I visited a rental firm that hires out laser welding equipment to toolrooms and repair shops. They want 200 four-axis laser welding workstations a year. Each is a desk for one seated person, on which the work and the welding head move against each other left-right, front-back and up-down, and a chuck turns the part and can be tilted.

The operators change every few weeks and are rough with the machines. The firm's own technicians repair them between hires and want few kinds of spares.

What they need:
- 25 kg on the table, work holder included. 80 mm/s along level seams, 50 mm/s in height.
- 3 kg in the chuck, turning endlessly at 360 degrees a second, at any tilt from level to upright.
- A welding field of 330 by 260 mm and 260 mm of height travel. The focus must reach from the table surface to 35 mm above the jaws of the upright chuck.
- Return to a taught spot within 0.05 mm, with the spot visible on a screen.
- Table surface no higher than 900 mm above the floor.
- It rolls through a 1 m door, stands in a bay 1.2 by 1.2 m and weighs under 200 kg.

The laser source is a separate cabinet that they already own (1064 nm). Its fibre has a numerical aperture of 0.12 and a plug with a 15 mm ferrule, 50 mm long, an M22 x 1 coupling nut and two interlock pins that must be bridged. The source takes a potential-free trigger and interlock. Argon comes in 6 mm tube, and the mains is 230 V single phase.

The workstation stands in the hirer's screened laser cell, in ordinary workshop dust and weld spatter. One stop action must end both beam and motion, to EN 60204-1.

We can sell it for about 12,000 euro without the source, so it should cost no more than 6,500 to build.

## Design

**What has to move**

The first choice is whether the head or the work travels. A gantry would leave the 25 kg standing still, but it drags the laser fibre in two directions and needs guides on both sides of the table. I move the work instead and let the head only rise and fall. This costs width: a 400 mm plate with 378 mm of travel between its buffers sweeps 778 mm. An 800 mm desk holds that and still passes a 1 m door.

The plate also fixes the head's overhang. At the rear end of travel its back edge lies 305 mm behind the beam, so the beam stands 310 mm ahead of the lift carriage, and work on that edge stays clear of the lift's motor. If I allow 5 kg at the beam, 353 mm from the guide blocks, the moment is 49 N × 0.353 m = 17 N·m. Over blocks 64 mm apart that is 270 N per pair, which is small.

**One axis, three times**

Few spares and a tight price both point to one module for X, Y and Z. Carriage, motor-end plate, bearing support, nut seat and sensors are common to all three. Base, cover, rails and screw come in two lengths, and the lift has a stronger motor with a brake and its own upper end plate. A base loses 126 mm to the carriage, 16 to the buffers and 6 to the margin before them. So 520 mm gives 372 of travel, and 440 gives 292.

A toothed belt is cheaper than a ball screw, but it stretches, and on the lift it would let the head fall if it broke. I take a 16 mm ball screw of 5 mm lead, held axially by a pair of angular-contact bearings. At 80 mm/s it turns 16 times a second, where I count on 0.6 N·m from a 57 mm stepper: 0.9 × 2π × 0.6 / 0.005 = 680 N. About 40 kg moves on X. Reaching speed in 0.1 s takes 40 × 0.8 = 32 N, plus the drag of the wipers and what it takes to spin up screw and rotor. With that margin an open-loop stepper is enough, and the price of servos is saved.

The lift motor gives 1.0 N·m running, or 1,130 N, against about 100 N for a 10 kg allowance. That weight back-drives the screw with only 0.08 N·m, and the motor's power-off brake holds 2 N·m.

The guides see their worst load with 25 kg in the plate's rear corner and Y fully back. The roll on the X rails is 245 N × 0.332 m = 81 N·m, which over rails 76 mm apart puts 0.53 kN on a block. The pitch of 245 N × 0.2 m adds 0.38 kN over the 64 mm between blocks, so with the weights the worst block takes about 1.1 kN. A 15 mm profile block is rated above 10 kN.

Base, cover and carriage are 6063 extrusions. With 600 modules a year the dies pay, and milling is left to the seats, shoulders and holes. End plates and bearing blocks are milled from 6061. A fixed cover keeps spatter off the screw, and the carriage reaches round it with two raised lands.

**Chuck and tilt**

A worm reducer would hold the chuck without current, but its backlash shows in the seam. A 3 kg part 20 mm off centre needs 0.59 N·m, and a longer 57 mm stepper gives 1.4 N·m at one turn a second. It therefore drives the spindle directly through a coupling.

A motor for the tilt would be a fifth axis that nobody asked for. The housing has two 30 mm trunnions in slit cheeks, and an M5 screw pinches each slit. A part centred 50 mm beyond the jaws, with the chuck, asks about 6 N·m. At 2 kN of screw pull, the cheek's lever puts 2 × 80 / 31 = 5.2 kN on the trunnion, and friction of 0.15 gives 2 × 0.15 × 5,200 × 0.015 = 23 N·m per cheek. A pin in a groove stops the tilt at level and upright. The pivot stands 120 mm over the foot, because the motor reaches 106 mm behind it and has to swing underneath.

**Light path**

The fibre's aperture of 0.12 with a 100 mm collimator gives a beam of 2 × 100 × 0.12 = 24 mm, inside a clear bore of 25. The collimator lies level, and a 45 degree dichroic mirror turns the beam down. The camera looks through that mirror along the same axis, so the screen shows the real spot. The mirror seat is fixed in a slot of a dowelled lid, and the camera's crosshair is set to the spot once. An adjustable mirror would invite every new operator to turn it.

The focal length is 165 mm. With the focus on the plate's surface beside the rotary unit, its chuck level, the collimator tube passes 16.5 mm over that unit; with 150 mm only 1.5 would be left. The protective window sits in its own screwed cap, about 124 mm from the spot, and comes out without disturbing the lenses. The tubes are turned from 6061 and anodised black. The fibre plug's two pins meet a gold-plated brass ring only in the last turn of its coupling nut.

**Desk and column**

The axis stack is 184 mm high. To keep the plate at a seated person's hand height I set the desk top at 600 mm, which puts the plate at 784. Knee room pays for this. The knee opening ends at 560 mm, just under the frame's tubes. A keyboard drawer would bring it down to 474, lower than most adults' knees, so a touch screen does the work of keyboard and mouse.

A machined casting would be flatter than a welded desk, but it is too heavy and too dear. I use 31.75 mm square tube under laser-cut, folded and powder-coated steel sheet; at 200 a year, press tools wouldn't pay. Welded sheet isn't flat, so precision is added where it is needed. Eight set screws level the 12 mm base plate, one 20 mm to each side of every M8, so the bolts don't bow it. The column is a 1.9 mm sheet box with two ribs, plumbed by four set screws. The pad under the lift is faced after welding.

**Power, stop and leads**

A 350 W, 48 V supply feeds four bought stepper drivers. A second supply gives 24 V for controls and 12 V for computer, screen and camera. The stop button is a red mushroom head at the desk's front edge, because the column's panel is 635 mm behind that edge, beyond the moving table. It sits on a yellow plate and comes off forwards with it. Its two contacts go into a safety relay, which opens the contactor ahead of the 48 V supply, cuts the pulses, closes the brake and opens the source's interlock. A separate button resets it.

Head leads and argon run through a small cable chain. Table leads hang in loops and enter the column through a split gland. The rotary lead hangs off the desk's left side and returns along the floor, which is cheap and easy to replace but exposed. People can trip over it, so it must join the table leads in the column's gland and hang clear of the floor; its loop has to be worked out for full travel and tilt.

**Building and repairing it**

The frame is welded and coated, then the wired electrical plate, computer and stop button go in, and the column is bolted on and plumbed. X, Y and the work plate are stacked, and the lift is hung on the column. The ball nut has 0.2 mm of play all round in its seat, so it finds the screw's line before its flange is tightened. Rotary unit and head follow.

For repair, the electrical plate hangs on two pins inside the rear door, with every unit screwed on from that side. The rotary unit comes off with two M6 screws and returns to its dowels.

**Check against the brief**

- Field and height travel: met, 372 by 292 and 292 mm. The full field is free only with the rotary unit off the plate and, for work over 56 mm high, with the screen swung aside.
- Focus range: met at nominal sizes, from 1.5 mm under the plate surface to 41.5 mm over the upright jaws. A focal length 1% short uses up the 1.5 mm, so the lenses need a closer tolerance.
- 25 kg at 80 mm/s, 50 mm/s lift, 3 kg at 360 degrees a second: met by the sums above. Lost steps are to be tested, since there are no encoders.
- Tilt from level to upright: met by the stops; the clamp's grip is to be tested.
- Return within 0.05 mm: to be tested. The ball nuts' axial play has no limit yet and needs one.
- Spot on a screen: met by the coaxial camera.
- Table height: met, 784 mm.
- Door: met, about 902 mm over feet and monitor, with the table near mid-travel, the fibre unplugged and the rotary lead lifted off the floor.
- Bay: met, about 1.06 by 1.07 m without the fibre.
- Mass: estimated at 170 to 190 kg, to be weighed.
- Fibre, argon and mains connections: met for the 6 mm tube, for 230 V (2.5 A through a 6 A inlet) and for the source's potential-free trigger and interlock. The fibre socket counts the ferrule's 50 mm from the plug's shoulder, which has to be checked on the firm's plug.
- Dust and spatter: covers shield the screws and a window the lenses, but the desk's vents lack filters. These must be added, and the cooling worked out with them.
- Stop: the circuit ends beam and driven motion, but an off-centre part can still swing the unbraked chuck. As an emergency stop under EN 60204-1 this is missed. The button is too low as well: it sits 540 mm above the floor, and the standard asks for at least 600. Its yellow plate has to go on a bracket above the desk's front edge. With the button at 650 mm the plate ends at 692, still 82 mm under the work plate. The rotary motor needs the lift's 2 N·m brake. Its 30 mm take more than the 14 mm free under the upright motor. With the pivot 16 mm higher the focus needs 300 mm of travel where the lift has 292, so the pivot height, the lift's length and the focus range have to be worked out again.
- Cost: not costed; the parts list must be priced against 6,500 euro. Steppers, hand tilt, sheet steel and the shared module serve it.

Weak spots remain. The seated workplace is missed for about half of all men: a knee 550 mm high, close to their average, needs 575 in shoes, and the opening ends at 560. Its depth of 315 leaves too little room to stretch the legs. The desk must rise by 60 mm to clear a knee of 595, which few men exceed, with the plate then at 844, and the knee wall must move back. How far the rest hampers them has to be tried. The rotary axis has no brake and no home switch; its zero is taught with the camera. The head has no cooling, and the beam clears its bores by only 0.5 mm a side, so its temperature must be tested with the source. A cross tube under the table could sag 0.7 mm at full load if the desk top gave it no help. The shift at the spot has to be calculated with the top welded on, and the tube stiffened if it spoils the 0.05 mm.

The model that follows still has the unbraked chuck, the lead on the floor and the low stop button. All three can hurt someone, so I won't release it before they are changed. The knee opening must be enlarged and tried before frames are ordered.

design.py (build123d, millimetres) builds the pieces and their assembly, and ends with product, the parts list, where each made piece names the folder of its shop programs. Its other words: bodies: what moves as one, the first standing still; joins: how the copies of a body hold; joints: a tree, each at 0 in the pose drawn; stops: copies that meet at the end of a range; couples: gears, screws, belts and cables; cables: drawn only; order: each copy with the way it comes from, and how far; show: about six seconds of the product at work; slings: cloth or cord fast to two bodies; carries: the load of its use; yearly: how many are made in a year; spec: the ratings, loads, sizes and flows of such a product; drives: what moves each axis; tools: tool points with their payload. Part 1 of 4:

FILE: design.py
"""Four-axis desk laser welding workstation: XY table, Z slide with welding head, tilting rotary chuck."""

import math

from build123d import *


X, Y, Z = Vector(1, 0, 0), Vector(0, 1, 0), Vector(0, 0, 1)


def four(a, b):
    """The corners of a hole pattern about the origin."""
    return [(i * a, j * b) for i in (-1, 1) for j in (-1, 1)]


def polar(r, angle):
    return r * math.cos(math.radians(angle)), r * math.sin(math.radians(angle))


# ---- Fasteners
PITCH = {2: 0.4, 3: 0.5, 4: 0.7, 5: 0.8, 6: 1, 8: 1.25, 12: 1.75, 16: 2}
CLEARANCE = {2: 2.4, 3: 3.4, 4: 4.5, 5: 5.5, 6: 6.6, 8: 9}
COUNTERBORE = {3: 6.5, 4: 8, 5: 10, 6: 11, 8: 15}
CAP_HEAD = {2: 3.8, 3: 5.5, 4: 7, 5: 8.5, 6: 10, 8: 13}
HEX_KEY = {2: 1.5, 3: 2.5, 4: 3, 5: 4, 6: 5, 8: 6}
SUNK_HEAD = 2.24  # ISO 10642 head, in diameters
TAPPING_PILOT = 2.7  # for ST3.5 screws
LEAD_IN = 0.5
PROUD = 0.6  # outer rings stand out of their seat, so that the cap clamps even a pair that is 0.5 under its width
DOWEL_D, DOWEL_L, DOWEL_IN, DOWEL_LEAD_IN = 5, 12, 6.5, 1  # pressed into one piece, a slip fit in the other
DOWEL_PRESS, DOWEL_SLIP = 4.98, 5.02

# ---- Desk
DESK_W, DESK_D, DESK_Z, CORNER_R = 800, 930, 600, 30
SKIRT_Z = 92  # lower edge of the skins
SKIN_T, ROOF_T, TOP_T, FLOOR_T = 1.52, 1.9, 3.04, 3.04
UNDER_TOP, FLOOR_TOP = DESK_Z - TOP_T, SKIRT_Z + FLOOR_T
KNEE_W, KNEE_D, KNEE_Z, KNEE_R = 640, 315, 560, 45
STOP_AT, STOP_PLATE, STOP_WINDOW, STOP_SCREWS = (345, 540), (46, 84, 3.04), 33, [(0, -33), (0, 33)]  # beside the knee opening
TUBE, TUBE_WALL = 31.75, 1.6  # inner frame
FOOT_X, FOOT_Y, CASTOR_X, CASTOR_Y = 375, 52, 360, 165
FOOT_PAD, FOOT_PAD_Y = (69.85, 170, 15.875), 107
SIDE_RAIL_L, CROSS_RAIL_L = DESK_D - 2 * CORNER_R, 2 * FOOT_X - TUBE
POST_L = UNDER_TOP - TUBE - FLOOR_TOP - FOOT_PAD[2]
RAIL_SPAN, PAD_W, PAD_T, PAD_X, PAD_BOLT = 215, 63.5, 12.7, 150, 45  # pads under table and column
PAD_L = RAIL_SPAN - TUBE
TABLE_Y, COLUMN_Y = 213, 735
JACK_SPREAD = 20  # a jack on each side of every bolt, so that the bolts don't bow the base plate
TABLE_JACKS = [p for s in (-1, 1) for p in four(PAD_X + s * JACK_SPREAD, PAD_BOLT)]  # set screws that level the table
COLUMN_JACKS = four(PAD_X, 75)  # set screws that plumb the column
WIRE_WAY = (140, 80)  # from the column into the desk
HATCH_X, HATCH_Z, HATCH = -80, 340, (480, 410)  # rear opening
DOOR = (520, 450)
DOOR_SCREWS = [(a, b) for a in (-250, 0, 250) for b in (-215, 215)]
SERVICE_X = 275  # strip beside the door, with fan and sockets
FAN_Z, INLET_Z, SOCKET_Z, GAS_Z, ENTRY_Z = 480, 150, 220, 290, 370
FAN, FAN_HOLES = 92, four(41.25, 41.25)
INLET, INLET_SCREWS = (28, 48), [(-20, 0), (20, 0)]
VALVE_X, VALVE_Z, VALVE_SCREWS = SERVICE_X - 60, 330, [(0, -9), (0, 9)]
MAIN_EARTH, DOOR_EARTH = (SERVICE_X - 60, INLET_Z), (-200, -60)
GROMMET = 18, 22, 27  # bore, hole, flange
GLAND, GLAND_HOLE, GLAND_H, GLAND_THREAD = 40, 40.4, 17, 14  # M40 x 1.5
TABLE_LEADS = {**{axis: (6, polar(4.5, 90 + 120 * k)) for k, axis in enumerate("xyz")}, **{k: (3, polar(11, 50 * k)) for k in range(7)}}  # size and place in the gland
REAR_LEADS = {"rotary": (6, (-7, -5)), "video": (6, (5, -5)), "monitor": (3, (7, 4)), "touch": (3, (0, 9))}

# ---- Column
COLUMN_W, COLUMN_D, COLUMN_H, COLUMN_T = 410, 200, 940, 1.9
COLUMN_FRONT = COLUMN_Y - COLUMN_D / 2
SHOULDER_W, SHOULDER_Z, SHOULDER_R = 686, (35, 145), (20, 50)
COLUMN_FOOT = (380, COLUMN_D - 2 * COLUMN_T, 9.53)
RIB_X, RIB_T, RIB_D = 76, 3.04, (150, 50)
Z_PAD, Z_PAD_Z, Z_PAD_STOCK = (170, 560, 7.94), 1220, 9.53  # faced and reamed once the column is welded
PLUG_WELDS = [(a, b) for a in (-30, 30) for b in (-220, 140)]
COLUMN_HATCH, COLUMN_HATCH_Z, COLUMN_DOOR = (260, 680), 990, (300, 720)
COLUMN_DOOR_SCREWS = [(a, b) for a in (-140, 140) for b in (-330, 0, 330)]
TABLE_ENTRY, CHAIN_ENTRY = (-45, 660), (-104, 916)
PANEL, PANEL_AT, BUTTON_PITCH = (70, 232, 3.04), (153, 1195), 54
BUTTONS = [(0, (1.5 - k) * BUTTON_PITCH) for k in (0, 2, 3)]  # the switch's keys hang in the gap
PANEL_SCREWS = [(0, 110), (0, -110), (-29, 0), (29, 0)]
MONITOR, MONITOR_AT, MONITOR_YAW = (370, 300), (308, 365, 990), -30
ARM_BOLTS = [(0, -PAD_BOLT), (0, PAD_BOLT)]  # of the monitor arm

# ---- Linear modules: x along the screw from the motor end, y across, z up from the underside
MODULE_W, MODULE_H, LONG, SHORT = 140, 73, 520, 440
SCREW_Z, SCREW_LEAD = 36, 5
TROUGH_W, TROUGH_Z, SEAT_Z, WALL_Z, WALL_T = 52, 8, 22, 49, 5
T_SLOT_Z, NOTCH = 7.5, (18, 6.35)
RAIL_Y, RAIL_W, RAIL_PITCH, RAIL_L = 38, 15, 60, {LONG: LONG - 4, SHORT: SHORT - 4}  # HGR15 rail
DATUM_Y, DATUM_H = RAIL_Y + RAIL_W / 2, 3  # each rail is pushed against a milled shoulder
MOUNT_Y, MOUNT_SEAT = 54, 12.5
MOUNTS = {LONG: (185, 355), SHORT: (40, 208, 298, 400)}
MOUNT_DOWELS = {LONG: (215, 325), SHORT: (198, 308)}
END_T, END_LIP, END_CHAMFER, END_SINK = 14, 4, 14, 3.5
END_SCREWS, TOP_SCREWS = [(-58, 18), (58, 18)], [(-53, 56), (53, 56)]
END_DOWELS = [(-52, 7), (52, 7)]
COVER_T, COVER_FLAT, COVER_W, COVER_EDGE_Z, COVER_SCREW = 3, 96, 112, 65, (5, 35)
CARRIAGE_L, CARRIAGE_Z, LAND_Z, LAND_W = 126, 50, 77, 12.5
LAND_Y, LAND_HOLES, HEAD_HOLES = 63.5, (-49, 49), (-49, 7)
LAND_DOWELS = [(-24, -LAND_Y), (-24, LAND_Y)]
CHANNEL_W, CHANNEL_Z, WEB_Z, WING_Z = 41, 57, 68, 63
BLOCK_X, BLOCK_W, BLOCK_HOLES, BLOCK_SEAT = 32, 34, four(13, 13), 58  # HGH15CA blocks
BLOCK_DATUM, BLOCK_RIB, BLOCK_PLAY = RAIL_Y + BLOCK_W / 2, 6, 0.5  # the blocks of one rail lie against a rib, the others find their place
NUT_SEAT, NUT_SEAT_X, NUT_SEAT_SCREW_Z = 40, 22, 62.5
NUT_HOLES = [polar(19, 45 + 90 * k) for k in range(4)]  # SFU1605 flange
NUT_RELIEF, NUT_RELIEF_X = (35, 19.05, 3.5), NUT_SEAT_X - 5  # over the flange, whose flats pass between the blocks
NUT_SEAT_SCREWS = [(NUT_SEAT_X + a, b) for a in (21, 34) for b in (-14.5, 14.5)]
SUPPORT_X, SUPPORT_L, SUPPORT_W, SUPPORT_TOP, CAP_T, CAP_SINK = 42, 24, 39, 56, 6.35, 3.2
FIXED_SEAT, FLOATING_SEAT, MOTOR_BORE = 28, 26, 38.14  # 7001 and 6000 at H7, NEMA 23 pilot
SUPPORT_BORE = 23  # in block and cap, whose shoulders bear on the 7001's outer rings
NUT_BORE = 28.4  # clear of the SFU1605 body, so that the nut finds the screw's line before its flange is tightened
SUPPORT_FOOT, SUPPORT_DOWELS = (26, 9), [(21, 0), (54, 0)]  # a foot under the coupling takes the screws from above
SUPPORT_SCREWS, CAP_SCREWS = [(a, b) for a in (22, 35) for b in (-15, 15)], four(14, 14)
MOTOR, MOTOR_PILOT, MOTOR_HOLES = 57, 38.1, four(23.57, 23.57)  # NEMA 23 face
BUFFER_Z, BUFFER_D, BUFFER_L = 61, 16, 8
STROKE_END = CARRIAGE_L / 2 + BUFFER_L  # the carriage's middle, this far from each end plate
SPARE_HOLES, SPARE_Z = (128, 148, 157, 177, 434, 454), 27
FLAG_T, FLAG_W, FLAG_Z, FLAG_SCREWS = 0.91, 22, 67, (-6, 6)
FLAG_AT = {"x": 25, "y": 25, "z": -25}  # from the carriage's middle
OVERRUN = 3  # from a sensor's beam to the buffer, which leaves 372, 292 and 292 of travel
SENSOR_X, SENSOR_Z, SENSOR_HOLES = STROKE_END + OVERRUN - FLAG_W / 2, 33, (-9.5, 9.5)
KNOB_D, KNOB_L = 36, 14

# ---- The stack of the table, and where the carriages stand
BASE_PLATE, SADDLE, WORK_PLATE = (400, 300, 12), (140, 140, 8), (400, 300, 10)
BASE_SPARES = four(80, 68)  # M8
X_START, Y_START, Z_START = -270, 466, 952
X_AT, Y_AT, Z_AT = 234, 208, 145
TABLE_X, PLATE_Y = X_START + X_AT, Y_START - Y_AT
X_BASE_Z = DESK_Z + BASE_PLATE[2]
Y_BASE_Z = X_BASE_Z + LAND_Z + SADDLE[2]
PLATE_Z = Y_BASE_Z + LAND_Z
Z_BASE_Y = COLUMN_FRONT - Z_PAD[2]
GRID = [(a, b) for a in range(-175, 176, 50) for b in range(-125, 126, 50) if a > -100 or b > 0]  # M6

# ---- Rotary unit, about its pivot
STAND_T, PIVOT_H = 9, 120
PIVOT = Vector(-169, 191, PLATE_Z + WORK_PLATE[2] + STAND_T + PIVOT_H)
STAND_X, STAND_W, STAND_NOTCH_X = (-60, 38), 122, 21
CHEEK_X, CHEEK_Y, CHEEK_T, EAR_Z, SLIT, SLIT_END, PINCH_X = (-59, 36), 41, 12, 19, 2.381, 26, -49
CHEEK_SCREWS, CHEEK_DOWEL, WEB_SCREWS = (-42, 8), -17, (-22, 22)
WEB_T, WEB_H = 7, 85
WEB_PLAY = 0.2  # to each cheek, which its dowel places
STAND_BOLTS, STAND_DOWELS = [(-49, -33.5), (-49, 33.5)], [(8, -25), (8, 25)]
DRUM_D, TRUNNION_D, MOTOR_FACE, NOSE_FACE = 86, 30, -32, 37
STOP_R, STOP_ANGLE, TILT = 26, -135, 90  # stop pin and its groove
SPINDLE_D, SPINDLE_THREAD, SPINDLE_BEARING = 20, (6, 14), (20, 42, 12)  # a 7004 pair, back to back
COUPLING_X, COUPLING_SCREW = -24, (7.5, 4.5)  # its clamp screws, off the axis and from each end
NOSE_CAP, NOSE_CAP_SCREWS = (62, 3.04), four(24.5, 10)
FLANGE_X, FLANGE_T, FLANGE_PILOT, CHUCK_D, CHUCK_L, CHUCK_RECESS = 41, 10, 3, 80, 50, 55  # K11-80 chuck face
STUB_L, FLANGE_BORE_L = 8.5, 9  # an M8 through the chuck's bore draws the flange against the spindle's shoulder
CHUCK_BOLTS = [polar(33, 90 + 120 * k) for k in range(3)]
CHUCK_ANGLE = 23

# ---- Welding head, about the point where the beam meets the mirror
HEAD = Vector(0, 240, 1066)
MIRROR_BLOCK, MIRROR_BORE = (76, 72, 70), 50
SIDE_PLATE, SIDE_SCREWS, FLANGE_PLATE_T, LID_T, PILOT_L = 66, four(27, 27), 7, 4, 3
TUBE_THREAD, TUBE_PITCH, RING_THREAD, RING_PITCH = 36, 1.5, 31, 0.75
LENS_D, LENS_BORE, APERTURE = 30, 30.2, 25
SPIGOT_L, LENS_T, LENS_GAP, RING_T = 9, 5, 3, 5
COLLIMATOR_D, COLLIMATOR_L, COLLAR_L, SOCKET_L, FERRULE_D, FERRULE_L = 48, 161, 25, 24, 15, 50
FIBRE_NA, COLLIMATING_F, FOCAL_LENGTH = 0.12, 100, 165  # a beam of 24, focused from 1.5 under the work plate to 41.5 over the upright jaws
PLUG_THREAD, PLUG_NECK, PLUG_THREAD_L = 22, (20, 7), 6  # the M22 x 1 coupling nut of the fibre's plug
CONTACT_RING, CONTACT_Z = (19.96, 15.6, 3), 4  # bridges the two interlock pins of a plug that is screwed home
BARREL_D, BARREL_L, CAP_L, LEVER_D, LEVER_L = 56, 51, 8, 7.938, 42
CAMERA_TUBE_L, SLEEVE_L, SEAT_L, C_MOUNT = 68, 32, 6, 25.4
MIRROR, WEDGE_W, WEDGE_SCREWS = (40, 30, 3), 31, [(-8, 2), (8, 2)]
MIRROR_BED, MIRROR_SUNK = MIRROR[0] + 0.3, 1.5  # between two ledges
WEDGE_SLOT, LID_DOWELS, LID_DOWEL_IN = (WEDGE_W + 0.06, 1.5), [(-17, 27), (17, -27)], 8.5  # the camera's crosshair is set on the spot once
CLIP_T, CLIP_L, CLIP_LEG, CLIP_LIP, CLIP_BITE, CLIP_HOLE, CLIP_SCREWS = 0.3, 30, 11, 3, 0.3, 2.1, [(-8, 7.5), (8, 7.5)]
CLIP_OVERBEND = 20  # degrees past square, so that the lip springs and only its tip bears on the glass
ADAPTER_W, ADAPTER_Z, ADAPTER_T = 92, (-48, 50), 10
BLOCK_SCREWS = [(a, b) for a in (-31, 31) for b in (-14, 18)]
ARM_W, ARM_Z, ARM_FLANGE, ARM_WEB, ARM_WALL = 74, (-47, 49), 12, 40, 4
ARM_PORTS = [(a, b) for a in (-30, 30) for b in (-41, 43)]  # above and below the mirror block, where a driver reaches them
ARM_DOWELS, BLOCK_DOWELS = [(-21, -41), (21, 43)], [(-22, 0), (22, 0)]
HEAD_PLATE_W, HEAD_PLATE_Z, HEAD_PLATE_T = 172, (-48, 67), 12
HEAD_PLATE_Y = Z_BASE_Y - LAND_Z  # its rear face
ARM_Y = HEAD.Y + MIRROR_BLOCK[1] / 2 + ADAPTER_T
ARM_L = HEAD_PLATE_Y - HEAD_PLATE_T - ARM_Y
HEAD_PLATE_SCREWS = [(s * LAND_Y, Z_START + Z_AT + u - HEAD.Z) for s in (-1, 1) for u in HEAD_HOLES]
HEAD_PLATE_DOWELS = [(v, Z_START + Z_AT + u - HEAD.Z) for u, v in LAND_DOWELS]
LAMP_X, GAS_BLOCK, GAS_BLOCK_AT, GAS_BLOCK_SCREWS = 68, (60, 32, 14), (-37, 430), (27, 45)
CHAIN_X, CHAIN, CHAIN_R, CHAIN_TOP, CHAIN_ENDS = -104, (28, 16), 38, 1350, (972, 1100)
BRACKET_T, BRACKET_H, BRACKET_SCREWS, CHAIN_SCREWS = 1.9, 26, (-7, 7), (-6, 6)

# ---- Electrical plate, seen from the rear
GEAR_PLATE, GEAR_PLATE_SCREWS, BRACKET_BAR = (450, 380, 1.9), four(210, 165), (25.4, 6.35)
GEAR_Y = COLUMN_Y - RAIL_SPAN / 2 + TUBE / 2  # under the column, within a forearm's reach of the door
GEAR_PINS = [(-210, 140), (210, 140)]  # the plate hangs on them while its screws go in
DRIVERS, DRIVER_SCREWS = [(-170 + 55 * k, 105) for k in range(4)], [(0, -56), (0, 56)]
MOTOR_SUPPLY, MOTOR_SUPPLY_SCREWS = (-95, -100), four(75, 63.5)
LOGIC_SUPPLY, LOGIC_SUPPLY_SCREWS = (120, -100), four(60, 55)
CONTACTOR, CONTACTOR_SCREWS = (-100, 3), [(-16, -33), (16, 33)]
SAFETY_RELAY, SAFETY_RELAY_SCREWS = (50, 5), [(-68, 0), (68, 0)]
FUSE_BLOCK, FUSE_BLOCK_SCREWS, FUSE_PITCH = (162, 3), [(-28, 0), (28, 0)], 14
LUG_T = 2.5
GEAR_UNITS = {  # all are screwed on from the door's side
    "Stepper driver": (DRIVERS, DRIVER_SCREWS),
    "Motor supply": ([MOTOR_SUPPLY], MOTOR_SUPPLY_SCREWS),
    "Logic supply": ([LOGIC_SUPPLY], LOGIC_SUPPLY_SCREWS),
    "Contactor": ([CONTACTOR], CONTACTOR_SCREWS),
    "Safety relay": ([SAFETY_RELAY], SAFETY_RELAY_SCREWS),
    "Fuse block": ([FUSE_BLOCK], FUSE_BLOCK_SCREWS),
}
BOARD, BOARD_AT, BOARD_SCREWS, STANDOFF_H = (150, 100, 1.6), (115, 100), [*four(70, 45), (0, 0)], 10
SENSORS = ("x home", "x limit", "y home", "y limit", "z limit", "z home")  # from each motor's end: Z homes upward, clear of the work
CONTROLS = ("key", "enable", "start", "stop")  # the panel's from the top, then the one at the desk's edge
BOARD_PLUGS = {
    **{f"{axis} driver": (-55 + 16 * k, 43) for k, axis in enumerate("xyza")},
    "computer": (36, 42),
    "safety": (-28, -1),
    **{name: (-57 + 13 * k, -43) for k, name in enumerate(SENSORS)},
    **{name: (20 + 13 * k, -43) for k, name in enumerate(CONTROLS)},
    **{name: (-68, 27 - 18 * k) for k, name in enumerate(("supply", "fan", "lamp", "valve"))},
    **{name: (68, 24 - 24 * k) for k, name in enumerate(("contactor", "brake", "laser"))},
}
EARTH_STUD = (30, -165)
COMPUTER, COMPUTER_AT, COMPUTER_SCREWS = (260, 200, 70), (-80, 765), four(140, 70)


# ======== Features that the pieces share


def box(x0, x1, y0, y1, z0, z1, mode=Mode.ADD):
    with Locations((x0, y0, z0)):
        Box(x1 - x0, y1 - y0, z1 - z0, align=Align.MIN, mode=mode)


def rods(feet, way, d, length, mode=Mode.ADD):
    with Locations(*[Plane(foot, z_dir=way) for foot in feet]):
        Cylinder(d / 2, length, align=(Align.CENTER, Align.CENTER, Align.MIN), mode=mode)


def holes(mouths, way, d, depth):
    rods(mouths, way, d, depth, Mode.SUBTRACT)


def cones(mouths, way, d, depth):
    """A 90 degree countersink, d across at the mouth."""
    with Locations(*[Plane(mouth, z_dir=way) for mouth in mouths]):
        Cone(d / 2, d / 2 - depth, depth, align=(Align.CENTER, Align.CENTER, Align.MIN), mode=Mode.SUBTRACT)


def seat(mouth, way, d, depth):
    """A bore with its lead-in."""
    holes([mouth], way, d, depth)
    cones([mouth], way, d + 2 * LEAD_IN, LEAD_IN)


def tapped(mouths, way, d, depth, pitch=None):
    """A blind thread, drilled three pitches deeper."""
    pitch = pitch or PITCH[d]
    holes(mouths, way, d, depth)
    holes(mouths, way, d - pitch, depth + 3 * pitch)


def counterbored(mouths, way, d, sink, depth):
    holes(mouths, way, CLEARANCE[d], depth)
    holes(mouths, way, COUNTERBORE[d], sink)


def countersunk(mouths, way, d, depth):
    holes(mouths, way, CLEARANCE[d], depth)
    cones(mouths, way, SUNK_HEAD * d, (SUNK_HEAD * d - CLEARANCE[d]) / 2)


def dowel_seats(mouths, way, depth=DOWEL_IN + 1):
    """Reamed holes that dowels are pressed into."""
    holes(mouths, way, DOWEL_PRESS, depth)


def dowel_holes(mouths, way, depth=DOWEL_L - DOWEL_IN + 1):
    """Reamed holes that slip over dowels, with a lead-in."""
    holes(mouths, way, DOWEL_SLIP, depth)
    cones(mouths, way, DOWEL_SLIP + 2 * DOWEL_LEAD_IN, DOWEL_LEAD_IN)


def at_x(x, spots):
    return [(x, a, b) for a, b in spots]


def at_y(y, spots):
    return [(a, y, b) for a, b in spots]


def at_z(z, spots):
    return [(a, b, z) for a, b in spots]


def about(centre, spots):
    return [(centre[0] + a, centre[1] + b) for a, b in spots]


def both_sides(half):
    """A closed outline from its right half."""
    return [*half, *[(-a, b) for a, b in half[::-1] if a]]


def outline(points, radii=()):
    """A polygon; radii are (corner, radius)."""
    with BuildSketch() as sketch:
        with BuildLine():
            Polyline(*points, close=True)
        make_face()
        for corner, radius in radii:
            fillet(sketch.vertices().sort_by_distance((*corner, 0))[0], radius)
    return sketch.sketch


def band(points, t, radii):
    """The section of a bent sheet: points run along one face, the metal lies to their left, radii are the inside ones."""
    ways = [(Vector(b) - Vector(a)).normalized() for a, b in zip(points, points[1:])]
    lefts = [Z.cross(way) for way in (ways[0], *ways, ways[-1])]
    other = [tuple(Vector(p) + (a + b) * (t / (1 + a.dot(b))))[:2] for p, a, b in zip(points, lefts, lefts[1:])]
    corners = []
    for k, r in enumerate(radii, 1):
        turns_left = ways[k - 1].cross(ways[k]).Z > 0
        corners += [(points[k], r + t * turns_left), (other[k], r + t * (not turns_left))]
    return outline([*points, *other[::-1]], corners)


def prism(sketch, plane, length, mode=Mode.ADD):
    extrude(plane * sketch, length, dir=plane.z_dir, mode=mode)


def shaft(z, *steps, edge=LEAD_IN):
    """An outer profile as (diameter, z) from steps of (diameter, length); ends and shoulders are chamfered."""
    points, sizes = [], [0, *[d for d, _ in steps], 0]
    for before, (d, length), after in zip(sizes, steps, sizes[2:]):
        points += [(d - 2 * edge, z), (d, z + edge)] if d - before >= 2 else [(d, z)]
        z += length
        points += [(d, z - edge), (d - 2 * edge, z)] if d - after >= 2 else [(d, z)]
    return points


def bore(z, *steps, edge=LEAD_IN):
    """An inner profile from steps of (diameter, length), with a lead-in at both mouths."""
    points = []
    for d, length in steps:
        points += [(d, z), (d, z + length)]
        z += length
    (d0, z0), (d1, z1) = points[0], points[-1]
    return [(d0 + 2 * edge, z0), (d0, z0 + edge), *points[1:-1], (d1, z1 - edge), (d1 + 2 * edge, z1)]


def turned(outer, inner=None, plane=Plane.XY, mode=Mode.ADD):
    """Revolves profiles of (diameter, z) about the plane's normal."""
    inner = inner or [(0, outer[0][1]), (0, outer[-1][1])]
    points = [(d / 2, z) for d, z in (*outer, *inner[::-1])]
    section = outline([p for p, q in zip(points, points[1:] + points[:1]) if p != q])
    revolve(plane.location * (Plane.XZ * section), Axis(plane.origin, plane.z_dir), mode=mode)


def hexagon(across, plane, length, mode=Mode.ADD):
    with BuildSketch() as sketch:
        RegularPolygon(across / 2, 6, major_radius=False)
    prism(sketch.sketch, plane, length, mode)


def slab(w, h, r, plane, length, mode=Mode.ADD):
    """A rounded rectangle about the plane's origin, extruded along its normal."""
    with BuildSketch() as sketch:
        RectangleRounded(w, h, r)
    prism(sketch.sketch, plane, length, mode)


def level(z, x=0, y=0):
    return Plane((x, y, z))


# ======== Desk: a welded tube frame in a sheet skin, seams ground flush


def make_desk_top():
    with BuildPart() as part:
        slab(DESK_W, DESK_D, CORNER_R, level(0, y=DESK_D / 2), TOP_T)
        for y in (TABLE_Y, COLUMN_Y):
            holes(at_z(0, about((0, y), four(PAD_X, PAD_BOLT))), Z, CLEARANCE[8] + 2, TOP_T)
        slab(*WIRE_WAY, 15, level(0, y=COLUMN_Y), TOP_T, Mode.SUBTRACT)
    return part.part


def half_skin():
    """One end of the desk with half of each side."""
    w, d = DESK_W / 2, DESK_D / 2
    prism(band([(-w, d), (-w, 0), (w, 0), (w, d)], SKIN_T, [CORNER_R - SKIN_T] * 2), level(SKIRT_Z), UNDER_TOP - SKIRT_Z)


def make_front_skin():
    with BuildPart() as part:
        half_skin()
        box(-KNEE_W / 2, KNEE_W / 2, 0, SKIN_T, SKIRT_Z, KNEE_Z, Mode.SUBTRACT)
        holes([(STOP_AT[0], 0, STOP_AT[1])], Y, STOP_WINDOW, SKIN_T)
        holes(at_y(0, about(STOP_AT, STOP_SCREWS)), Y, TAPPING_PILOT, SKIN_T)
    return part.part


def make_rear_skin():  # seen from the rear
    with BuildPart() as part:
        half_skin()
        cut = lambda x, z: Plane.XZ.offset(-SKIN_T).shift_origin((-x, SKIN_T, z))
        slab(*HATCH, 10, cut(HATCH_X, HATCH_Z), SKIN_T, Mode.SUBTRACT)
        holes(at_y(0, about((-HATCH_X, HATCH_Z), DOOR_SCREWS) + about((-SERVICE_X, INLET_Z), INLET_SCREWS)), Y, TAPPING_PILOT, SKIN_T)
        holes(at_y(0, about((-SERVICE_X, FAN_Z), FAN_HOLES) + about((-VALVE_X, VALVE_Z), VALVE_SCREWS)), Y, CLEARANCE[4], SKIN_T)
        for k in range(-4, 5):
            slab(2 * round(math.sqrt(43**2 - (9 * k) ** 2)), 5, 2.4, cut(SERVICE_X, FAN_Z + 9 * k), SKIN_T, Mode.SUBTRACT)
        slab(*INLET, 2, cut(SERVICE_X, INLET_Z), SKIN_T, Mode.SUBTRACT)
        for z, d in ((SOCKET_Z, 16.4), (GAS_Z, 12.4), (ENTRY_Z, GLAND_HOLE)):
            holes([(-SERVICE_X, 0, z)], Y, d, SKIN_T)
        holes([(-MAIN_EARTH[0], 0, MAIN_EARTH[1])], Y, 6, SKIN_T)
    return part.part


def make_knee_wall():
    w = KNEE_W / 2
    with BuildPart() as part:
        prism(band([(-w, SKIN_T), (-w, KNEE_D), (w, KNEE_D), (w, SKIN_T)], SKIN_T, [KNEE_R] * 2), Plane.XY, KNEE_Z - SKIRT_Z)
    return part.part


def make_knee_roof():
    with BuildPart() as part:
        box(-KNEE_W / 2 - 6, KNEE_W / 2 + 6, SKIN_T, KNEE_D + 6, 0, ROOF_T)
    return part.part


def all_corners(x, y):
    """A place near the desk's front right corner, and its three mirror images."""
    return [(s * x, b) for s in (-1, 1) for b in (y, DESK_D - y)]


def make_desk_floor():
    with BuildPart() as part:
        slab(DESK_W - 2 * SKIN_T, DESK_D - 2 * SKIN_T, CORNER_R - SKIN_T, level(0, y=DESK_D / 2), FLOOR_T)
        slab(KNEE_W + 2 * SKIN_T, 2 * (KNEE_D + SKIN_T), KNEE_R + SKIN_T, Plane.XY, FLOOR_T, Mode.SUBTRACT)
        holes(at_z(0, all_corners(FOOT_X, FOOT_Y)), Z, 17.5, FLOOR_T)
        holes(at_z(0, all_corners(CASTOR_X, CASTOR_Y)), Z, 13.5, FLOOR_T)
        holes(at_z(0, about(COMPUTER_AT, COMPUTER_SCREWS)), Z, 3, FLOOR_T)
    return part.part


def make_foot_pad():
    w, length, t = FOOT_PAD
    with BuildPart() as part:
        box(-w / 2, w / 2, -length / 2, length / 2, 0, t)
        holes([(FOOT_X - CASTOR_X, FOOT_Y - FOOT_PAD_Y, 0)], Z, 16, t)
        holes([(0, CASTOR_Y - FOOT_PAD_Y, 0)], Z, 12, t)
    return part.part


def frame_tube(length):
    with BuildPart() as part:
        slab(TUBE, TUBE, 2 * TUBE_WALL, Plane.XY, length)
        slab(TUBE - 2 * TUBE_WALL, TUBE - 2 * TUBE_WALL, TUBE_WALL, Plane.XY, length, Mode.SUBTRACT)
    return part.part


def make_post():
    return frame_tube(POST_L)


def make_side_rail():
    return frame_tube(SIDE_RAIL_L)


def make_cross_rail():
    return frame_tube(CROSS_RAIL_L)


def make_bolting_pad():
    with BuildPart() as part:
        box(-PAD_W / 2, PAD_W / 2, -PAD_L / 2, PAD_L / 2, 0, PAD_T)
        holes([(0, s * PAD_BOLT, 0) for s in (-1, 1)], Z, 8, PAD_T)
    return part.part


def make_plate_bar():
    w, t = BRACKET_BAR
    with BuildPart() as part:
        box(-w / 2, w / 2, -t / 2, t / 2, 0, UNDER_TOP - TUBE - FLOOR_TOP)
        holes([(0, -t / 2, HATCH_Z - FLOOR_TOP + b) for _, b in GEAR_PLATE_SCREWS[:2]], Y, 6, t)
        dowel_seats([(0, -t / 2, HATCH_Z - FLOOR_TOP + GEAR_PINS[0][1])], Y, t)
    return part.part


def make_rear_door():
    with BuildPart() as part:
        with BuildSketch():
            RectangleRounded(*DOOR, 8)
            with Locations((0, -130)), GridLocations(100, 12, 4, 6):
                SlotOverall(80, 5, mode=Mode.SUBTRACT)
            with Locations(*DOOR_SCREWS):
                Circle(2, mode=Mode.SUBTRACT)
        extrude(amount=SKIN_T)
        holes(at_z(0, [DOOR_EARTH]), Z, 6, SKIN_T)
    return part.part


def make_gear_plate():
    t = GEAR_PLATE[2]
    with BuildPart() as part:
        slab(*GEAR_PLATE[:2], 5, Plane.XY, t)
        holes(at_z(0, GEAR_PLATE_SCREWS), Z, 7, t)
        holes(at_z(0, GEAR_PINS), Z, CLEARANCE[5], t)
        holes(at_z(0, [p for places, screws in GEAR_UNITS.values() for at in places for p in about(at, screws)]), Z, TAPPING_PILOT, t)
        holes(at_z(0, about(BOARD_AT, BOARD_SCREWS)), Z, 4.2, t)
        holes(at_z(0, [EARTH_STUD]), Z, 6, t)
    return part.part


def make_interface_board():
    with BuildPart() as part:
        box(-BOARD[0] / 2, BOARD[0] / 2, -BOARD[1] / 2, BOARD[1] / 2, 0, BOARD[2])
        holes(at_z(0, BOARD_SCREWS), Z, 3.2, BOARD[2])
    return part.part


def make_stop_plate():  # the stop button's yellow ground
    with BuildPart() as part:
        slab(*STOP_PLATE[:2], 4, Plane.XY, STOP_PLATE[2])
        holes([(0, 0, 0)], Z, 22.4, STOP_PLATE[2])
        holes(at_z(0, STOP_SCREWS), Z, 4, STOP_PLATE[2])
    return part.part


# ======== Column: front and rear plates stand on the desk, y up from the floor


COLUMN_EDGE = [(COLUMN_W / 2, COLUMN_H - COLUMN_T), (COLUMN_W / 2, SHOULDER_Z[1]), (SHOULDER_W / 2, SHOULDER_Z[0]), (SHOULDER_W / 2, 0)]


def column_face():
    radii = [((s * x, y), r + extra) for s in (-1, 1) for (x, y), r, extra in zip(COLUMN_EDGE[1:], SHOULDER_R, (0, COLUMN_T))]
    prism(outline(both_sides(COLUMN_EDGE), radii), level(0, y=DESK_Z), COLUMN_T)


Z_MOUNTS = [(s * MOUNT_Y, Z_START + u) for s in (-1, 1) for u in MOUNTS[SHORT]]
Z_DOWELS = [(0, Z_START + u) for u in MOUNT_DOWELS[SHORT]]
CHAIN_FOOT = [(CHAIN_X + a, CHAIN_ENDS[0] + 8) for a in CHAIN_SCREWS]


def make_column_front():
    with BuildPart() as part:
        column_face()
        holes(at_z(0, [TABLE_ENTRY]), Z, GLAND_HOLE, COLUMN_T)
        holes(at_z(0, [CHAIN_ENTRY]), Z, GROMMET[1], COLUMN_T)
        holes(at_z(0, Z_MOUNTS + Z_DOWELS), Z, 10, COLUMN_T)
        slab(38, 4 * BUTTON_PITCH - 16, 10, level(0, *PANEL_AT), COLUMN_T, Mode.SUBTRACT)
        holes(at_z(0, about(PANEL_AT, PANEL_SCREWS) + CHAIN_FOOT), Z, TAPPING_PILOT, COLUMN_T)
    return part.part


def make_column_rear():
    with BuildPart() as part:
        column_face()
        slab(*COLUMN_HATCH, 10, level(0, y=COLUMN_HATCH_Z), COLUMN_T, Mode.SUBTRACT)
        holes(at_z(0, about((0, COLUMN_HATCH_Z), COLUMN_DOOR_SCREWS)), Z, TAPPING_PILOT, COLUMN_T)
    return part.part


def column_side():
    depth = COLUMN_D - 2 * COLUMN_T
    prism(band(COLUMN_EDGE[::-1], COLUMN_T, SHOULDER_R[::-1]), Plane.XZ.offset(-depth / 2), depth)


def make_column_left_side():
    with BuildPart() as part:
        column_side()
    return part.part


def make_column_right_side():
    with BuildPart() as part:
        column_side()
        holes(at_x(COLUMN_W / 2, about((0, MONITOR_AT[2] - DESK_Z), ARM_BOLTS)), -X, CLEARANCE[8], COLUMN_T)
    return part.part


def make_column_cap():
    with BuildPart() as part:
        box(-COLUMN_W / 2, COLUMN_W / 2, -COLUMN_D / 2, COLUMN_D / 2, 0, COLUMN_T)
    return part.part


def make_column_foot():
    with BuildPart() as part:
        slab(*COLUMN_FOOT[:2], 5, Plane.XY, COLUMN_FOOT[2])
        slab(*WIRE_WAY, 15, Plane.XY, COLUMN_FOOT[2], Mode.SUBTRACT)
        holes(at_z(0, four(PAD_X, PAD_BOLT)), Z, 10, COLUMN_FOOT[2])
        holes(at_z(0, COLUMN_JACKS), Z, 8, COLUMN_FOOT[2])
    return part.part


def make_column_rib():
    high = COLUMN_H - COLUMN_T - COLUMN_FOOT[2] - 30
    with BuildPart() as part:
        prism(outline([(0, 0), (RIB_D[0], 0), (RIB_D[1], high), (0, high)]), Plane.XY, RIB_T)
    return part.part


def make_slide_pad():
    with BuildPart() as part:
        slab(*Z_PAD[:2], 4, Plane.XY, Z_PAD[2])
        holes(at_z(0, about((0, -Z_PAD_Z), Z_MOUNTS)), Z, 6, Z_PAD[2])
        dowel_seats(at_z(0, about((0, -Z_PAD_Z), Z_DOWELS)), Z, Z_PAD[2])
        holes(at_z(0, PLUG_WELDS), Z, 8, Z_PAD[2])
    return part.part


def make_column_door():
    with BuildPart() as part:
        slab(*COLUMN_DOOR, 8, Plane.XY, SKIN_T)
        holes(at_z(0, COLUMN_DOOR_SCREWS), Z, 4, SKIN_T)
    return part.part


def make_button_panel():
    with BuildPart() as part:
        with BuildSketch():
            SlotOverall(PANEL[1], PANEL[0], rotation=90)
        extrude(amount=PANEL[2])
        holes(at_z(0, BUTTONS), Z, 22.4, PANEL[2])  # 22 mm controls
        holes(at_z(0, PANEL_SCREWS), Z, 4, PANEL[2])
    return part.part


# ======== Linear modules


def base_section(stock=0):
    """The extruded base: a trough for the screw and a shouldered shelf for each rail, with stock to mill off; side walls and T-slots."""
    w, t, s = MODULE_W / 2, TROUGH_W / 2, T_SLOT_Z
    slot = [(w, s - 2.5), (w - 3, s - 2.5), (w - 3, s - 4), (w - 8, s - 4), (w - 8, s + 4), (w - 3, s + 4), (w - 3, s + 2.5), (w, s + 2.5)]
    shelf = [(w - WALL_T, SEAT_Z + DATUM_H), (DATUM_Y - stock, SEAT_Z + DATUM_H), (DATUM_Y - stock, SEAT_Z + stock), (t, SEAT_Z + stock)]
    half = [(w, 0), *slot, (w, WALL_Z - 4), (w - 4, WALL_Z), (w - WALL_T, WALL_Z), *shelf, (t, TROUGH_Z + stock)]
    return both_sides(half), [[(i * a, b) for a, b in ((t + 5, 4), (t + 20, 4), (t + 20, 12), (t + 5, 12))] for i in (-1, 1)]


def rail_holes(length):
    count = RAIL_L[length] // RAIL_PITCH + (RAIL_L[length] % RAIL_PITCH > 0)
    return [length / 2 + (k - (count - 1) / 2) * RAIL_PITCH for k in range(count)]


def sensor_places(length, axis):
    return SENSOR_X + FLAG_AT[axis], length - SENSOR_X + FLAG_AT[axis]


def module_base(length, axes, spare_holes=()):
    outer, voids = base_section()
    with BuildPart() as part:
        prism(outline(outer), Plane.YZ, length)
        for void in voids:
            prism(outline(void), Plane.YZ, length, Mode.SUBTRACT)
        holes([(u, s * RAIL_Y, SEAT_Z) for u in rail_holes(length) for s in (-1, 1)], -Z, 4, 10)
        counterbored([(u, s * MOUNT_Y, SEAT_Z + DATUM_H) for u in MOUNTS[length] for s in (-1, 1)], -Z, 6, SEAT_Z + DATUM_H - MOUNT_SEAT, SEAT_Z + DATUM_H)
        dowel_holes([(u, 0, 0) for u in MOUNT_DOWELS[length]], Z, TROUGH_Z)
        holes(at_z(0, SUPPORT_SCREWS), Z, 5, TROUGH_Z)
        dowel_seats(at_z(0, SUPPORT_DOWELS), Z, TROUGH_Z)
        for u, way in ((0, X), (length, -X)):
            tapped(at_x(u, END_SCREWS), way, 5, 12)
            dowel_seats(at_x(u, END_DOWELS), way)
        holes([(u + a, MODULE_W / 2, SENSOR_Z) for axis in axes for u in sensor_places(length, axis) for a in SENSOR_HOLES], -Y, 3, WALL_T)
        if spare_holes:
            holes([(u, -MODULE_W / 2, SPARE_Z) for u in spare_holes], Y, 3, WALL_T)
    return part.part


def make_long_base():
    return module_base(LONG, "x", SPARE_HOLES)


def make_short_base():
    return module_base(SHORT, "yz")


def cover_section():
    """The extruded cover: a flat top with two fine grooves, and a drooping edge at each side."""
    top, flat, w = MODULE_H, COVER_FLAT / 2, COVER_W / 2
    groove = [(19, top), (19.5, top - 0.6), (20.5, top - 0.6), (21, top)]
    return both_sides([*groove, (flat, top), (w, COVER_EDGE_Z + 2), (w, COVER_EDGE_Z), (w - 2, COVER_EDGE_Z), (flat - 1, top - COVER_T)])


COVER_LAP = END_T - END_LIP - 0.4  # over each end plate


def cover_holes(length):
    return [(u, s * COVER_SCREW[1]) for u in (-COVER_SCREW[0], length + COVER_SCREW[0]) for s in (-1, 1)]


def module_cover(length):
    with BuildPart() as part:
        prism(outline(cover_section()), Plane.YZ.offset(-COVER_LAP), length + 2 * COVER_LAP)
        countersunk(at_z(MODULE_H, cover_holes(length)), -Z, 3, COVER_T)
    return part.part


def make_long_cover():
    return module_cover(LONG)


def make_short_cover():
    return module_cover(SHORT)


def end_plate():
    """Lies on its outer face, y up from the module's underside; the cover rests in a rebate behind a lip."""
    w, ledge, under = MODULE_W / 2, COVER_EDGE_Z - 2, MODULE_H - COVER_T
    with BuildSketch() as face:
        add(outline(both_sides([(w, 0), (w, MODULE_H - END_CHAMFER), (w - END_CHAMFER, MODULE_H)])))
        with Locations((-w, T_SLOT_Z), (w, T_SLOT_Z)):
            SlotOverall(*NOTCH, mode=Mode.SUBTRACT)
    prism(face.sketch, Plane.XY, END_T)
    rebate = outline(both_sides([(45, under), (45, ledge), (w, ledge), (w, MODULE_H)]), [((s * 45, ledge), 3.5) for s in (-1, 1)])
    prism(rebate, level(END_LIP), END_T - END_LIP, Mode.SUBTRACT)
    counterbored(at_z(0, END_SCREWS), Z, 5, END_SINK, END_T)
    dowel_holes(at_z(END_T, END_DOWELS), -Z)
    tapped([(s * COVER_SCREW[1], under, END_T - COVER_SCREW[0]) for s in (-1, 1)], -Y, 3, 8)
    tapped([(0, BUFFER_Z, END_T)], -Z, 4, 8)


def make_motor_plate():
    with BuildPart() as part:
        end_plate()
        seat((0, SCREW_Z, 0), Z, MOTOR_BORE, END_T)
        holes(at_z(0, about((0, SCREW_Z), MOTOR_HOLES)), Z, 4, END_T)
    return part.part


def knob_plate():
    end_plate()
    seat((0, SCREW_Z, END_T), -Z, FLOATING_SEAT, 9)  # the bearing floats in it
    holes([(0, SCREW_Z, 0)], Z, 22, END_T)


def make_knob_plate():
    with BuildPart() as part:
        knob_plate()
    return part.part


def make_top_plate():  # the knob plate of the upright axis
    with BuildPart() as part:
        knob_plate()
        holes(at_z(0, TOP_SCREWS), Z, 6, END_T)
    return part.part


def carriage_section(stock=0):
    """The extruded carriage, with stock to mill off where blocks, nut seat and load sit, and on the flank of the rib that blocks lie against."""
    w, c, low, high = MODULE_W / 2, CHANNEL_W / 2, CARRIAGE_Z - stock, LAND_Z + stock

    def half(flank):
        rib = [(flank, low), (flank, CARRIAGE_Z - DATUM_H), (BLOCK_DATUM + BLOCK_RIB, CARRIAGE_Z - DATUM_H), (BLOCK_DATUM + BLOCK_RIB, CARRIAGE_Z)]
        return [(c, CHANNEL_Z - stock), (c, low), *rib, (w, CARRIAGE_Z), (w, high), (w - LAND_W, high), (w - LAND_W, WING_Z), (46, WING_Z), (42, WEB_Z)]

    return [*half(BLOCK_DATUM - stock), *[(-a, b) for a, b in half(BLOCK_DATUM + BLOCK_PLAY)[::-1]]]


BLOCKS = four(BLOCK_X, RAIL_Y)
BLOCK_SCREW_SPOTS = [p for at in BLOCKS for p in about(at, BLOCK_HOLES)]


def make_carriage():
    with BuildPart() as part:
        prism(outline(carriage_section()), Plane.YZ.offset(-CARRIAGE_L / 2), CARRIAGE_L)
        with BuildSketch(level(CHANNEL_Z, NUT_RELIEF_X)):
            SlotOverall(*NUT_RELIEF[:2], rotation=90)
        extrude(amount=NUT_RELIEF[2], mode=Mode.SUBTRACT)
        counterbored(at_z(WEB_Z, BLOCK_SCREW_SPOTS), -Z, 4, WEB_Z - BLOCK_SEAT, WEB_Z - CARRIAGE_Z)
        counterbored(at_z(WEB_Z, NUT_SEAT_SCREWS), -Z, 5, WEB_Z - NUT_SEAT_SCREW_Z, WEB_Z - CHANNEL_Z)
        tapped([(u, s * LAND_Y, LAND_Z) for u in sorted({*LAND_HOLES, *HEAD_HOLES}) for s in (-1, 1)], -Z, 5, 13)
        dowel_seats(at_z(LAND_Z, LAND_DOWELS), -Z)
        tapped([(u + a, MODULE_W / 2, FLAG_Z) for u in sorted({*FLAG_AT.values()}) for a in FLAG_SCREWS], -Y, 3, 6)
    return part.part


def make_nut_seat():  # z along the screw from the nut's flange, y up
    top = CHANNEL_Z - SCREW_Z
    with BuildPart() as part:
        box(-NUT_SEAT / 2, NUT_SEAT / 2, top - NUT_SEAT, top, 0, NUT_SEAT)
        seat((0, 0, 0), Z, NUT_BORE, NUT_SEAT)
        tapped(at_z(0, NUT_HOLES), Z, 5, 11)
        tapped([(v, top, u - NUT_SEAT_X) for u, v in NUT_SEAT_SCREWS], -Y, 5, 8)
    return part.part


def make_bearing_block():  # z along the screw, y up
    foot, face = TROUGH_Z - SCREW_Z, SUPPORT_L - PROUD
    with BuildPart() as part:
        box(-SUPPORT_W / 2, SUPPORT_W / 2, foot, SUPPORT_TOP - SCREW_Z, 0, face)
        box(-SUPPORT_W / 2, SUPPORT_W / 2, foot, foot + SUPPORT_FOOT[1], -SUPPORT_FOOT[0], 0)
        seat((0, 0, face), -Z, FIXED_SEAT, 16 - PROUD)
        holes([(0, 0, 0)], Z, SUPPORT_BORE, face)
        tapped(at_z(face, CAP_SCREWS), -Z, 3, 8)
        holes([(v, foot, u - SUPPORT_X) for u, v in SUPPORT_SCREWS], Y, CLEARANCE[5], SUPPORT_FOOT[1])
        dowel_holes([(v, foot, u - SUPPORT_X) for u, v in SUPPORT_DOWELS], Y)
    return part.part

def make_bearing_cap():
    with BuildPart() as part:
        slab(SUPPORT_W, SUPPORT_W, 3, Plane.XY, CAP_T)
        holes([(0, 0, 0)], Z, SUPPORT_BORE, CAP_T)
        counterbored(at_z(CAP_T, CAP_SCREWS), -Z, 3, CAP_SINK, CAP_T)
    return part.part


SPACER_PROFILE = shaft(0, (17, 10), edge=0.3), bore(0, (12.1, 10), edge=0.3)
KNOB_PROFILE = shaft(0, (KNOB_D, KNOB_L), edge=1), bore(0, (8, KNOB_L))


def make_bearing_spacer():
    with BuildPart() as part:
        turned(*SPACER_PROFILE)
    return part.part


def make_knob():
    with BuildPart() as part:
        turned(*KNOB_PROFILE)
        holes([(KNOB_D / 2, 0, KNOB_L / 2)], -X, 4, KNOB_D / 2)
    return part.part


def make_sensor_flag():  # y out from the carriage's side
    with BuildPart() as part:
        prism(band([(0, FLAG_Z + 5), (0, 58), (6.5, 51.5), (6.5, 42)], FLAG_T, [FLAG_T] * 2), Plane.YZ.offset(-FLAG_W / 2), FLAG_W)
        holes([(u, 0, FLAG_Z) for u in FLAG_SCREWS], Y, CLEARANCE[3], FLAG_T)
    return part.part


X_MOUNTS = [(X_START + u, s * MOUNT_Y) for u in MOUNTS[LONG] for s in (-1, 1)]
Y_MOUNTS = [(s * MOUNT_Y, Y_START - u - TABLE_Y) for u in MOUNTS[SHORT][1:3] for s in (-1, 1)]
X_DOWELS = [(X_START + u, 0) for u in MOUNT_DOWELS[LONG]]
Y_DOWELS = [(0, Y_START - u - TABLE_Y) for u in MOUNT_DOWELS[SHORT]]
LAND_SCREWS = four(LAND_HOLES[1], LAND_Y)
STAND_AT = PIVOT.X - TABLE_X, PIVOT.Y - PLATE_Y


def make_base_plate():
    t = BASE_PLATE[2]
    with BuildPart() as part:
        slab(*BASE_PLATE[:2], 2, Plane.XY, t)
        counterbored(at_z(t, four(PAD_X, PAD_BOLT)), -Z, 8, 8.4, t)
        holes(at_z(0, X_MOUNTS + TABLE_JACKS), Z, 6, t)
        holes(at_z(0, BASE_SPARES), Z, 8, t)
        dowel_seats(at_z(0, X_DOWELS), Z, t)
    return part.part


def make_saddle_plate():
    t = SADDLE[2]
    with BuildPart() as part:
        slab(*SADDLE[:2], 2, Plane.XY, t)
        counterbored(at_z(t, LAND_SCREWS), -Z, 5, 5.2, t)
        holes(at_z(0, Y_MOUNTS), Z, 6, t)
        dowel_holes(at_z(0, LAND_DOWELS), Z, t)
        dowel_seats(at_z(0, Y_DOWELS), Z, t)
    return part.part


def make_work_plate():
    t = WORK_PLATE[2]
    with BuildPart() as part:
        slab(*WORK_PLATE[:2], 2, Plane.XY, t)
        counterbored([(v, u, t) for u, v in LAND_SCREWS], -Z, 5, 5.5, t)
        holes(at_z(0, GRID + about(STAND_AT, STAND_BOLTS)), Z, 6, t)
        dowel_holes([(v, -u, 0) for u, v in LAND_DOWELS], Z)
        dowel_holes(at_z(t, about(STAND_AT, STAND_DOWELS)), -Z, t)
    return part.part


# ======== Rotary unit


CHEEK_SCREW_SPOTS = [(x, s * (CHEEK_Y + CHEEK_T / 2)) for x in CHEEK_SCREWS for s in (-1, 1)]
CHEEK_DOWELS = [(CHEEK_DOWEL, s * (CHEEK_Y + CHEEK_T / 2)) for s in (-1, 1)]
WEB_X = CHEEK_X[1] - WEB_T / 2


def make_rotary_foot():
    with BuildPart() as part:
        with BuildSketch():
            with Locations((sum(STAND_X) / 2, 0)):
                RectangleRounded(STAND_X[1] - STAND_X[0], STAND_W, 1)
            with Locations((STAND_NOTCH_X, -STAND_W / 2), (STAND_NOTCH_X, STAND_W / 2)):
                SlotOverall(*NOTCH, rotation=90, mode=Mode.SUBTRACT)
        extrude(amount=STAND_T)
        counterbored(at_z(0, CHEEK_SCREW_SPOTS), Z, 5, 5.3, STAND_T)
        counterbored([(WEB_X, y, 0) for y in WEB_SCREWS], Z, 4, 4.3, STAND_T)
        holes(at_z(0, STAND_BOLTS), Z, CLEARANCE[6], STAND_T)
        dowel_seats(at_z(0, STAND_DOWELS), Z, STAND_T)
        dowel_holes(at_z(STAND_T, CHEEK_DOWELS), -Z, STAND_T)
    return part.part


def cheek():
    """About the pivot, y up. A screw through the ear squeezes the slit bore onto the trunnion."""
    r, (left, right), mid = DRUM_D / 2, CHEEK_X, CHEEK_T / 2
    ear = -math.sqrt(r**2 - EAR_Z**2), EAR_Z
    with BuildSketch() as face:
        with BuildLine():
            side = Polyline(ear, (left, EAR_Z), (left, -PIVOT_H), (right, -PIVOT_H), (right, math.sqrt(r**2 - right**2)))
            ThreePointArc(side @ 1, (0, r), ear)
        make_face()
        fillet(face.vertices().sort_by_distance((*ear, 0))[0], 3.5)
    prism(face.sketch, Plane.XY, CHEEK_T)
    seat((0, 0, CHEEK_T), -Z, TRUNNION_D, CHEEK_T)
    holes([(0, 26 - PIVOT_H, 0)], Z, 11, CHEEK_T)
    counterbored([(PINCH_X, EAR_Z, mid)], -Y, 5, 5.5, EAR_Z)
    tapped([(PINCH_X, 0, mid)], -Y, 5, 14)
    with BuildSketch() as slit:
        with Locations((left - SLIT / 2, 0)):
            SlotOverall(2 * (SLIT_END - left) + SLIT, SLIT)
    prism(slit.sketch, Plane.XY, CHEEK_T, Mode.SUBTRACT)
    tapped([(x, -PIVOT_H, mid) for x in CHEEK_SCREWS], Y, 5, 14)
    dowel_seats([(CHEEK_DOWEL, -PIVOT_H, mid)], Y)


def make_front_cheek():
    with BuildPart() as part:
        cheek()
    return part.part


STOP_GROOVE = STOP_R, STOP_ANGLE + 0.6, TILT - 1.2, 5.556, 5  # radius, start, sweep, width, depth


def make_rear_cheek():
    r, start, sweep, wide, deep = STOP_GROOVE
    with BuildPart() as part:
        cheek()
        with BuildSketch(level(CHEEK_T)):
            SlotArc(CenterArc((0, 0), r, start, sweep, mode=Mode.PRIVATE), wide)
        extrude(amount=-deep, mode=Mode.SUBTRACT)
    return part.part


def make_rotary_web():
    with BuildPart() as part:
        box(WEB_PLAY - CHEEK_Y, CHEEK_Y - WEB_PLAY, 0, WEB_H, 0, WEB_T)
        tapped([(y, 0, WEB_T / 2) for y in WEB_SCREWS], Y, 4, 9)
    return part.part


TRUNNION = TRUNNION_D - 0.04, CHEEK_T + 0.1
DRUM_PROFILE = shaft(-CHEEK_Y - CHEEK_T, TRUNNION, (DRUM_D, 2 * CHEEK_Y - 0.2), TRUNNION)


def make_spindle_housing():  # z along the trunnions, x along the spindle, y up
    r, end, face = DRUM_D / 2, CHEEK_Y + CHEEK_T, NOSE_FACE - PROUD
    with BuildPart() as part:
        turned(DRUM_PROFILE)
        box(-r, MOTOR_FACE, -r, r, -end, end, Mode.SUBTRACT)
        box(face, r, -r, r, -end, end, Mode.SUBTRACT)
        holes([(0, 0, end)], -Z, 7, 10)
        holes([(0, 0, -end)], Z, 7, 10)
        seat((MOTOR_FACE, 0, 0), X, MOTOR_BORE, face - MOTOR_FACE)
        seat((face, 0, 0), -X, SPINDLE_BEARING[1], 2 * SPINDLE_BEARING[2] - PROUD)  # H7
        tapped(at_x(MOTOR_FACE, MOTOR_HOLES), X, 4, 12)
        tapped([(face, b, a) for a, b in NOSE_CAP_SCREWS], -X, 3, 8)
        holes([(*polar(STOP_R, STOP_ANGLE), 0.1 - CHEEK_Y)], Z, DOWEL_PRESS, 8)
        holes([(COUPLING_X + COUPLING_SCREW[1], -r, -COUPLING_SCREW[0])], Y, CLEARANCE[6], r)  # for the key that clamps the motor's shaft
    return part.part


SPINDLE_PROFILE = shaft(-6, (10, 12), (SPINDLE_D, NOSE_FACE - 6), (27, FLANGE_X - NOSE_FACE), (SPINDLE_D - 0.02, STUB_L))
SPINDLE_FLAT, DRAW_DEPTH = (9, FLANGE_X + 1.5), 14
FLANGE_PROFILE = shaft(0, (CHUCK_D, FLANGE_T), (CHUCK_RECESS - 0.03, FLANGE_PILOT)), bore(0, (SPINDLE_D, FLANGE_BORE_L), (CLEARANCE[8], FLANGE_T + FLANGE_PILOT - FLANGE_BORE_L))


def make_spindle():  # z from the pivot; M20 x 1 behind the bearings
    with BuildPart() as part:
        turned(SPINDLE_PROFILE)
        box(SPINDLE_FLAT[0], SPINDLE_D, -SPINDLE_D, SPINDLE_D, SPINDLE_FLAT[1], FLANGE_X + STUB_L, Mode.SUBTRACT)
        tapped([(0, 0, FLANGE_X + STUB_L)], -Z, 8, DRAW_DEPTH)
    return part.part


def make_spindle_cap():
    with BuildPart() as part:
        rods([(0, 0, 0)], Z, *NOSE_CAP)
        holes([(0, 0, 0)], Z, 36, NOSE_CAP[1])
        countersunk(at_z(NOSE_CAP[1], NOSE_CAP_SCREWS), -Z, 3, NOSE_CAP[1])
    return part.part


def make_chuck_flange():
    with BuildPart() as part:
        turned(*FLANGE_PROFILE)
        counterbored(at_z(0, CHUCK_BOLTS), Z, 6, 6.3, FLANGE_T)
        holes([(CHUCK_D / 2, 0, FLANGE_T / 2)], -X, 6, CHUCK_D / 2)
    return part.part


# ======== Welding head


def make_mirror_block():
    x, y, z = (size / 2 for size in MIRROR_BLOCK)
    with BuildPart() as part:
        box(-x, x, -y, y, -z, z)
        chamfer(part.edges().filter_by(Axis.X), 2)
        seat((-x, 0, 0), X, MIRROR_BORE, 2 * x)
        cones([(x, 0, 0)], -X, MIRROR_BORE + 2 * LEAD_IN, LEAD_IN)
        holes([(0, 0, -z)], Z, TUBE_THREAD, 2 * z)
        for s in (-1, 1):
            tapped(at_x(s * x, SIDE_SCREWS), -s * X, 4, 10)
        tapped(at_y(y, BLOCK_SCREWS), -Y, 5, 9)
        dowel_seats(at_y(y, BLOCK_DOWELS), -Y)
        dowel_seats([(x, -a, b) for a, b in LID_DOWELS], -X, LID_DOWEL_IN + 1)
    return part.part


def side_plate(t):
    """Closes one side of the mirror block; its pilot stands on top."""
    slab(SIDE_PLATE, SIDE_PLATE, 3, Plane.XY, t)
    turned([(MIRROR_BORE - 0.05, t), *shaft(t, (MIRROR_BORE - 0.05, PILOT_L))[2:]])
    holes(at_z(0, SIDE_SCREWS), Z, CLEARANCE[4], t)


def make_collimator_flange():
    with BuildPart() as part:
        side_plate(FLANGE_PLATE_T)
        holes([(0, 0, 0)], Z, TUBE_THREAD, FLANGE_PLATE_T + PILOT_L)
    return part.part


def make_mirror_lid():
    with BuildPart() as part:
        side_plate(LID_T)
        box(-WEDGE_SLOT[0] / 2, WEDGE_SLOT[0] / 2, -MIRROR_BORE, MIRROR_BORE, LID_T + PILOT_L - WEDGE_SLOT[1], LID_T + PILOT_L, Mode.SUBTRACT)
        countersunk(at_z(0, WEDGE_SCREWS), Z, 4, LID_T + PILOT_L)
        dowel_holes(at_z(LID_T, LID_DOWELS), -Z, LID_T)
    return part.part


WEDGE_BACK = MIRROR_BLOCK[0] / 2 - PILOT_L + WEDGE_SLOT[1]
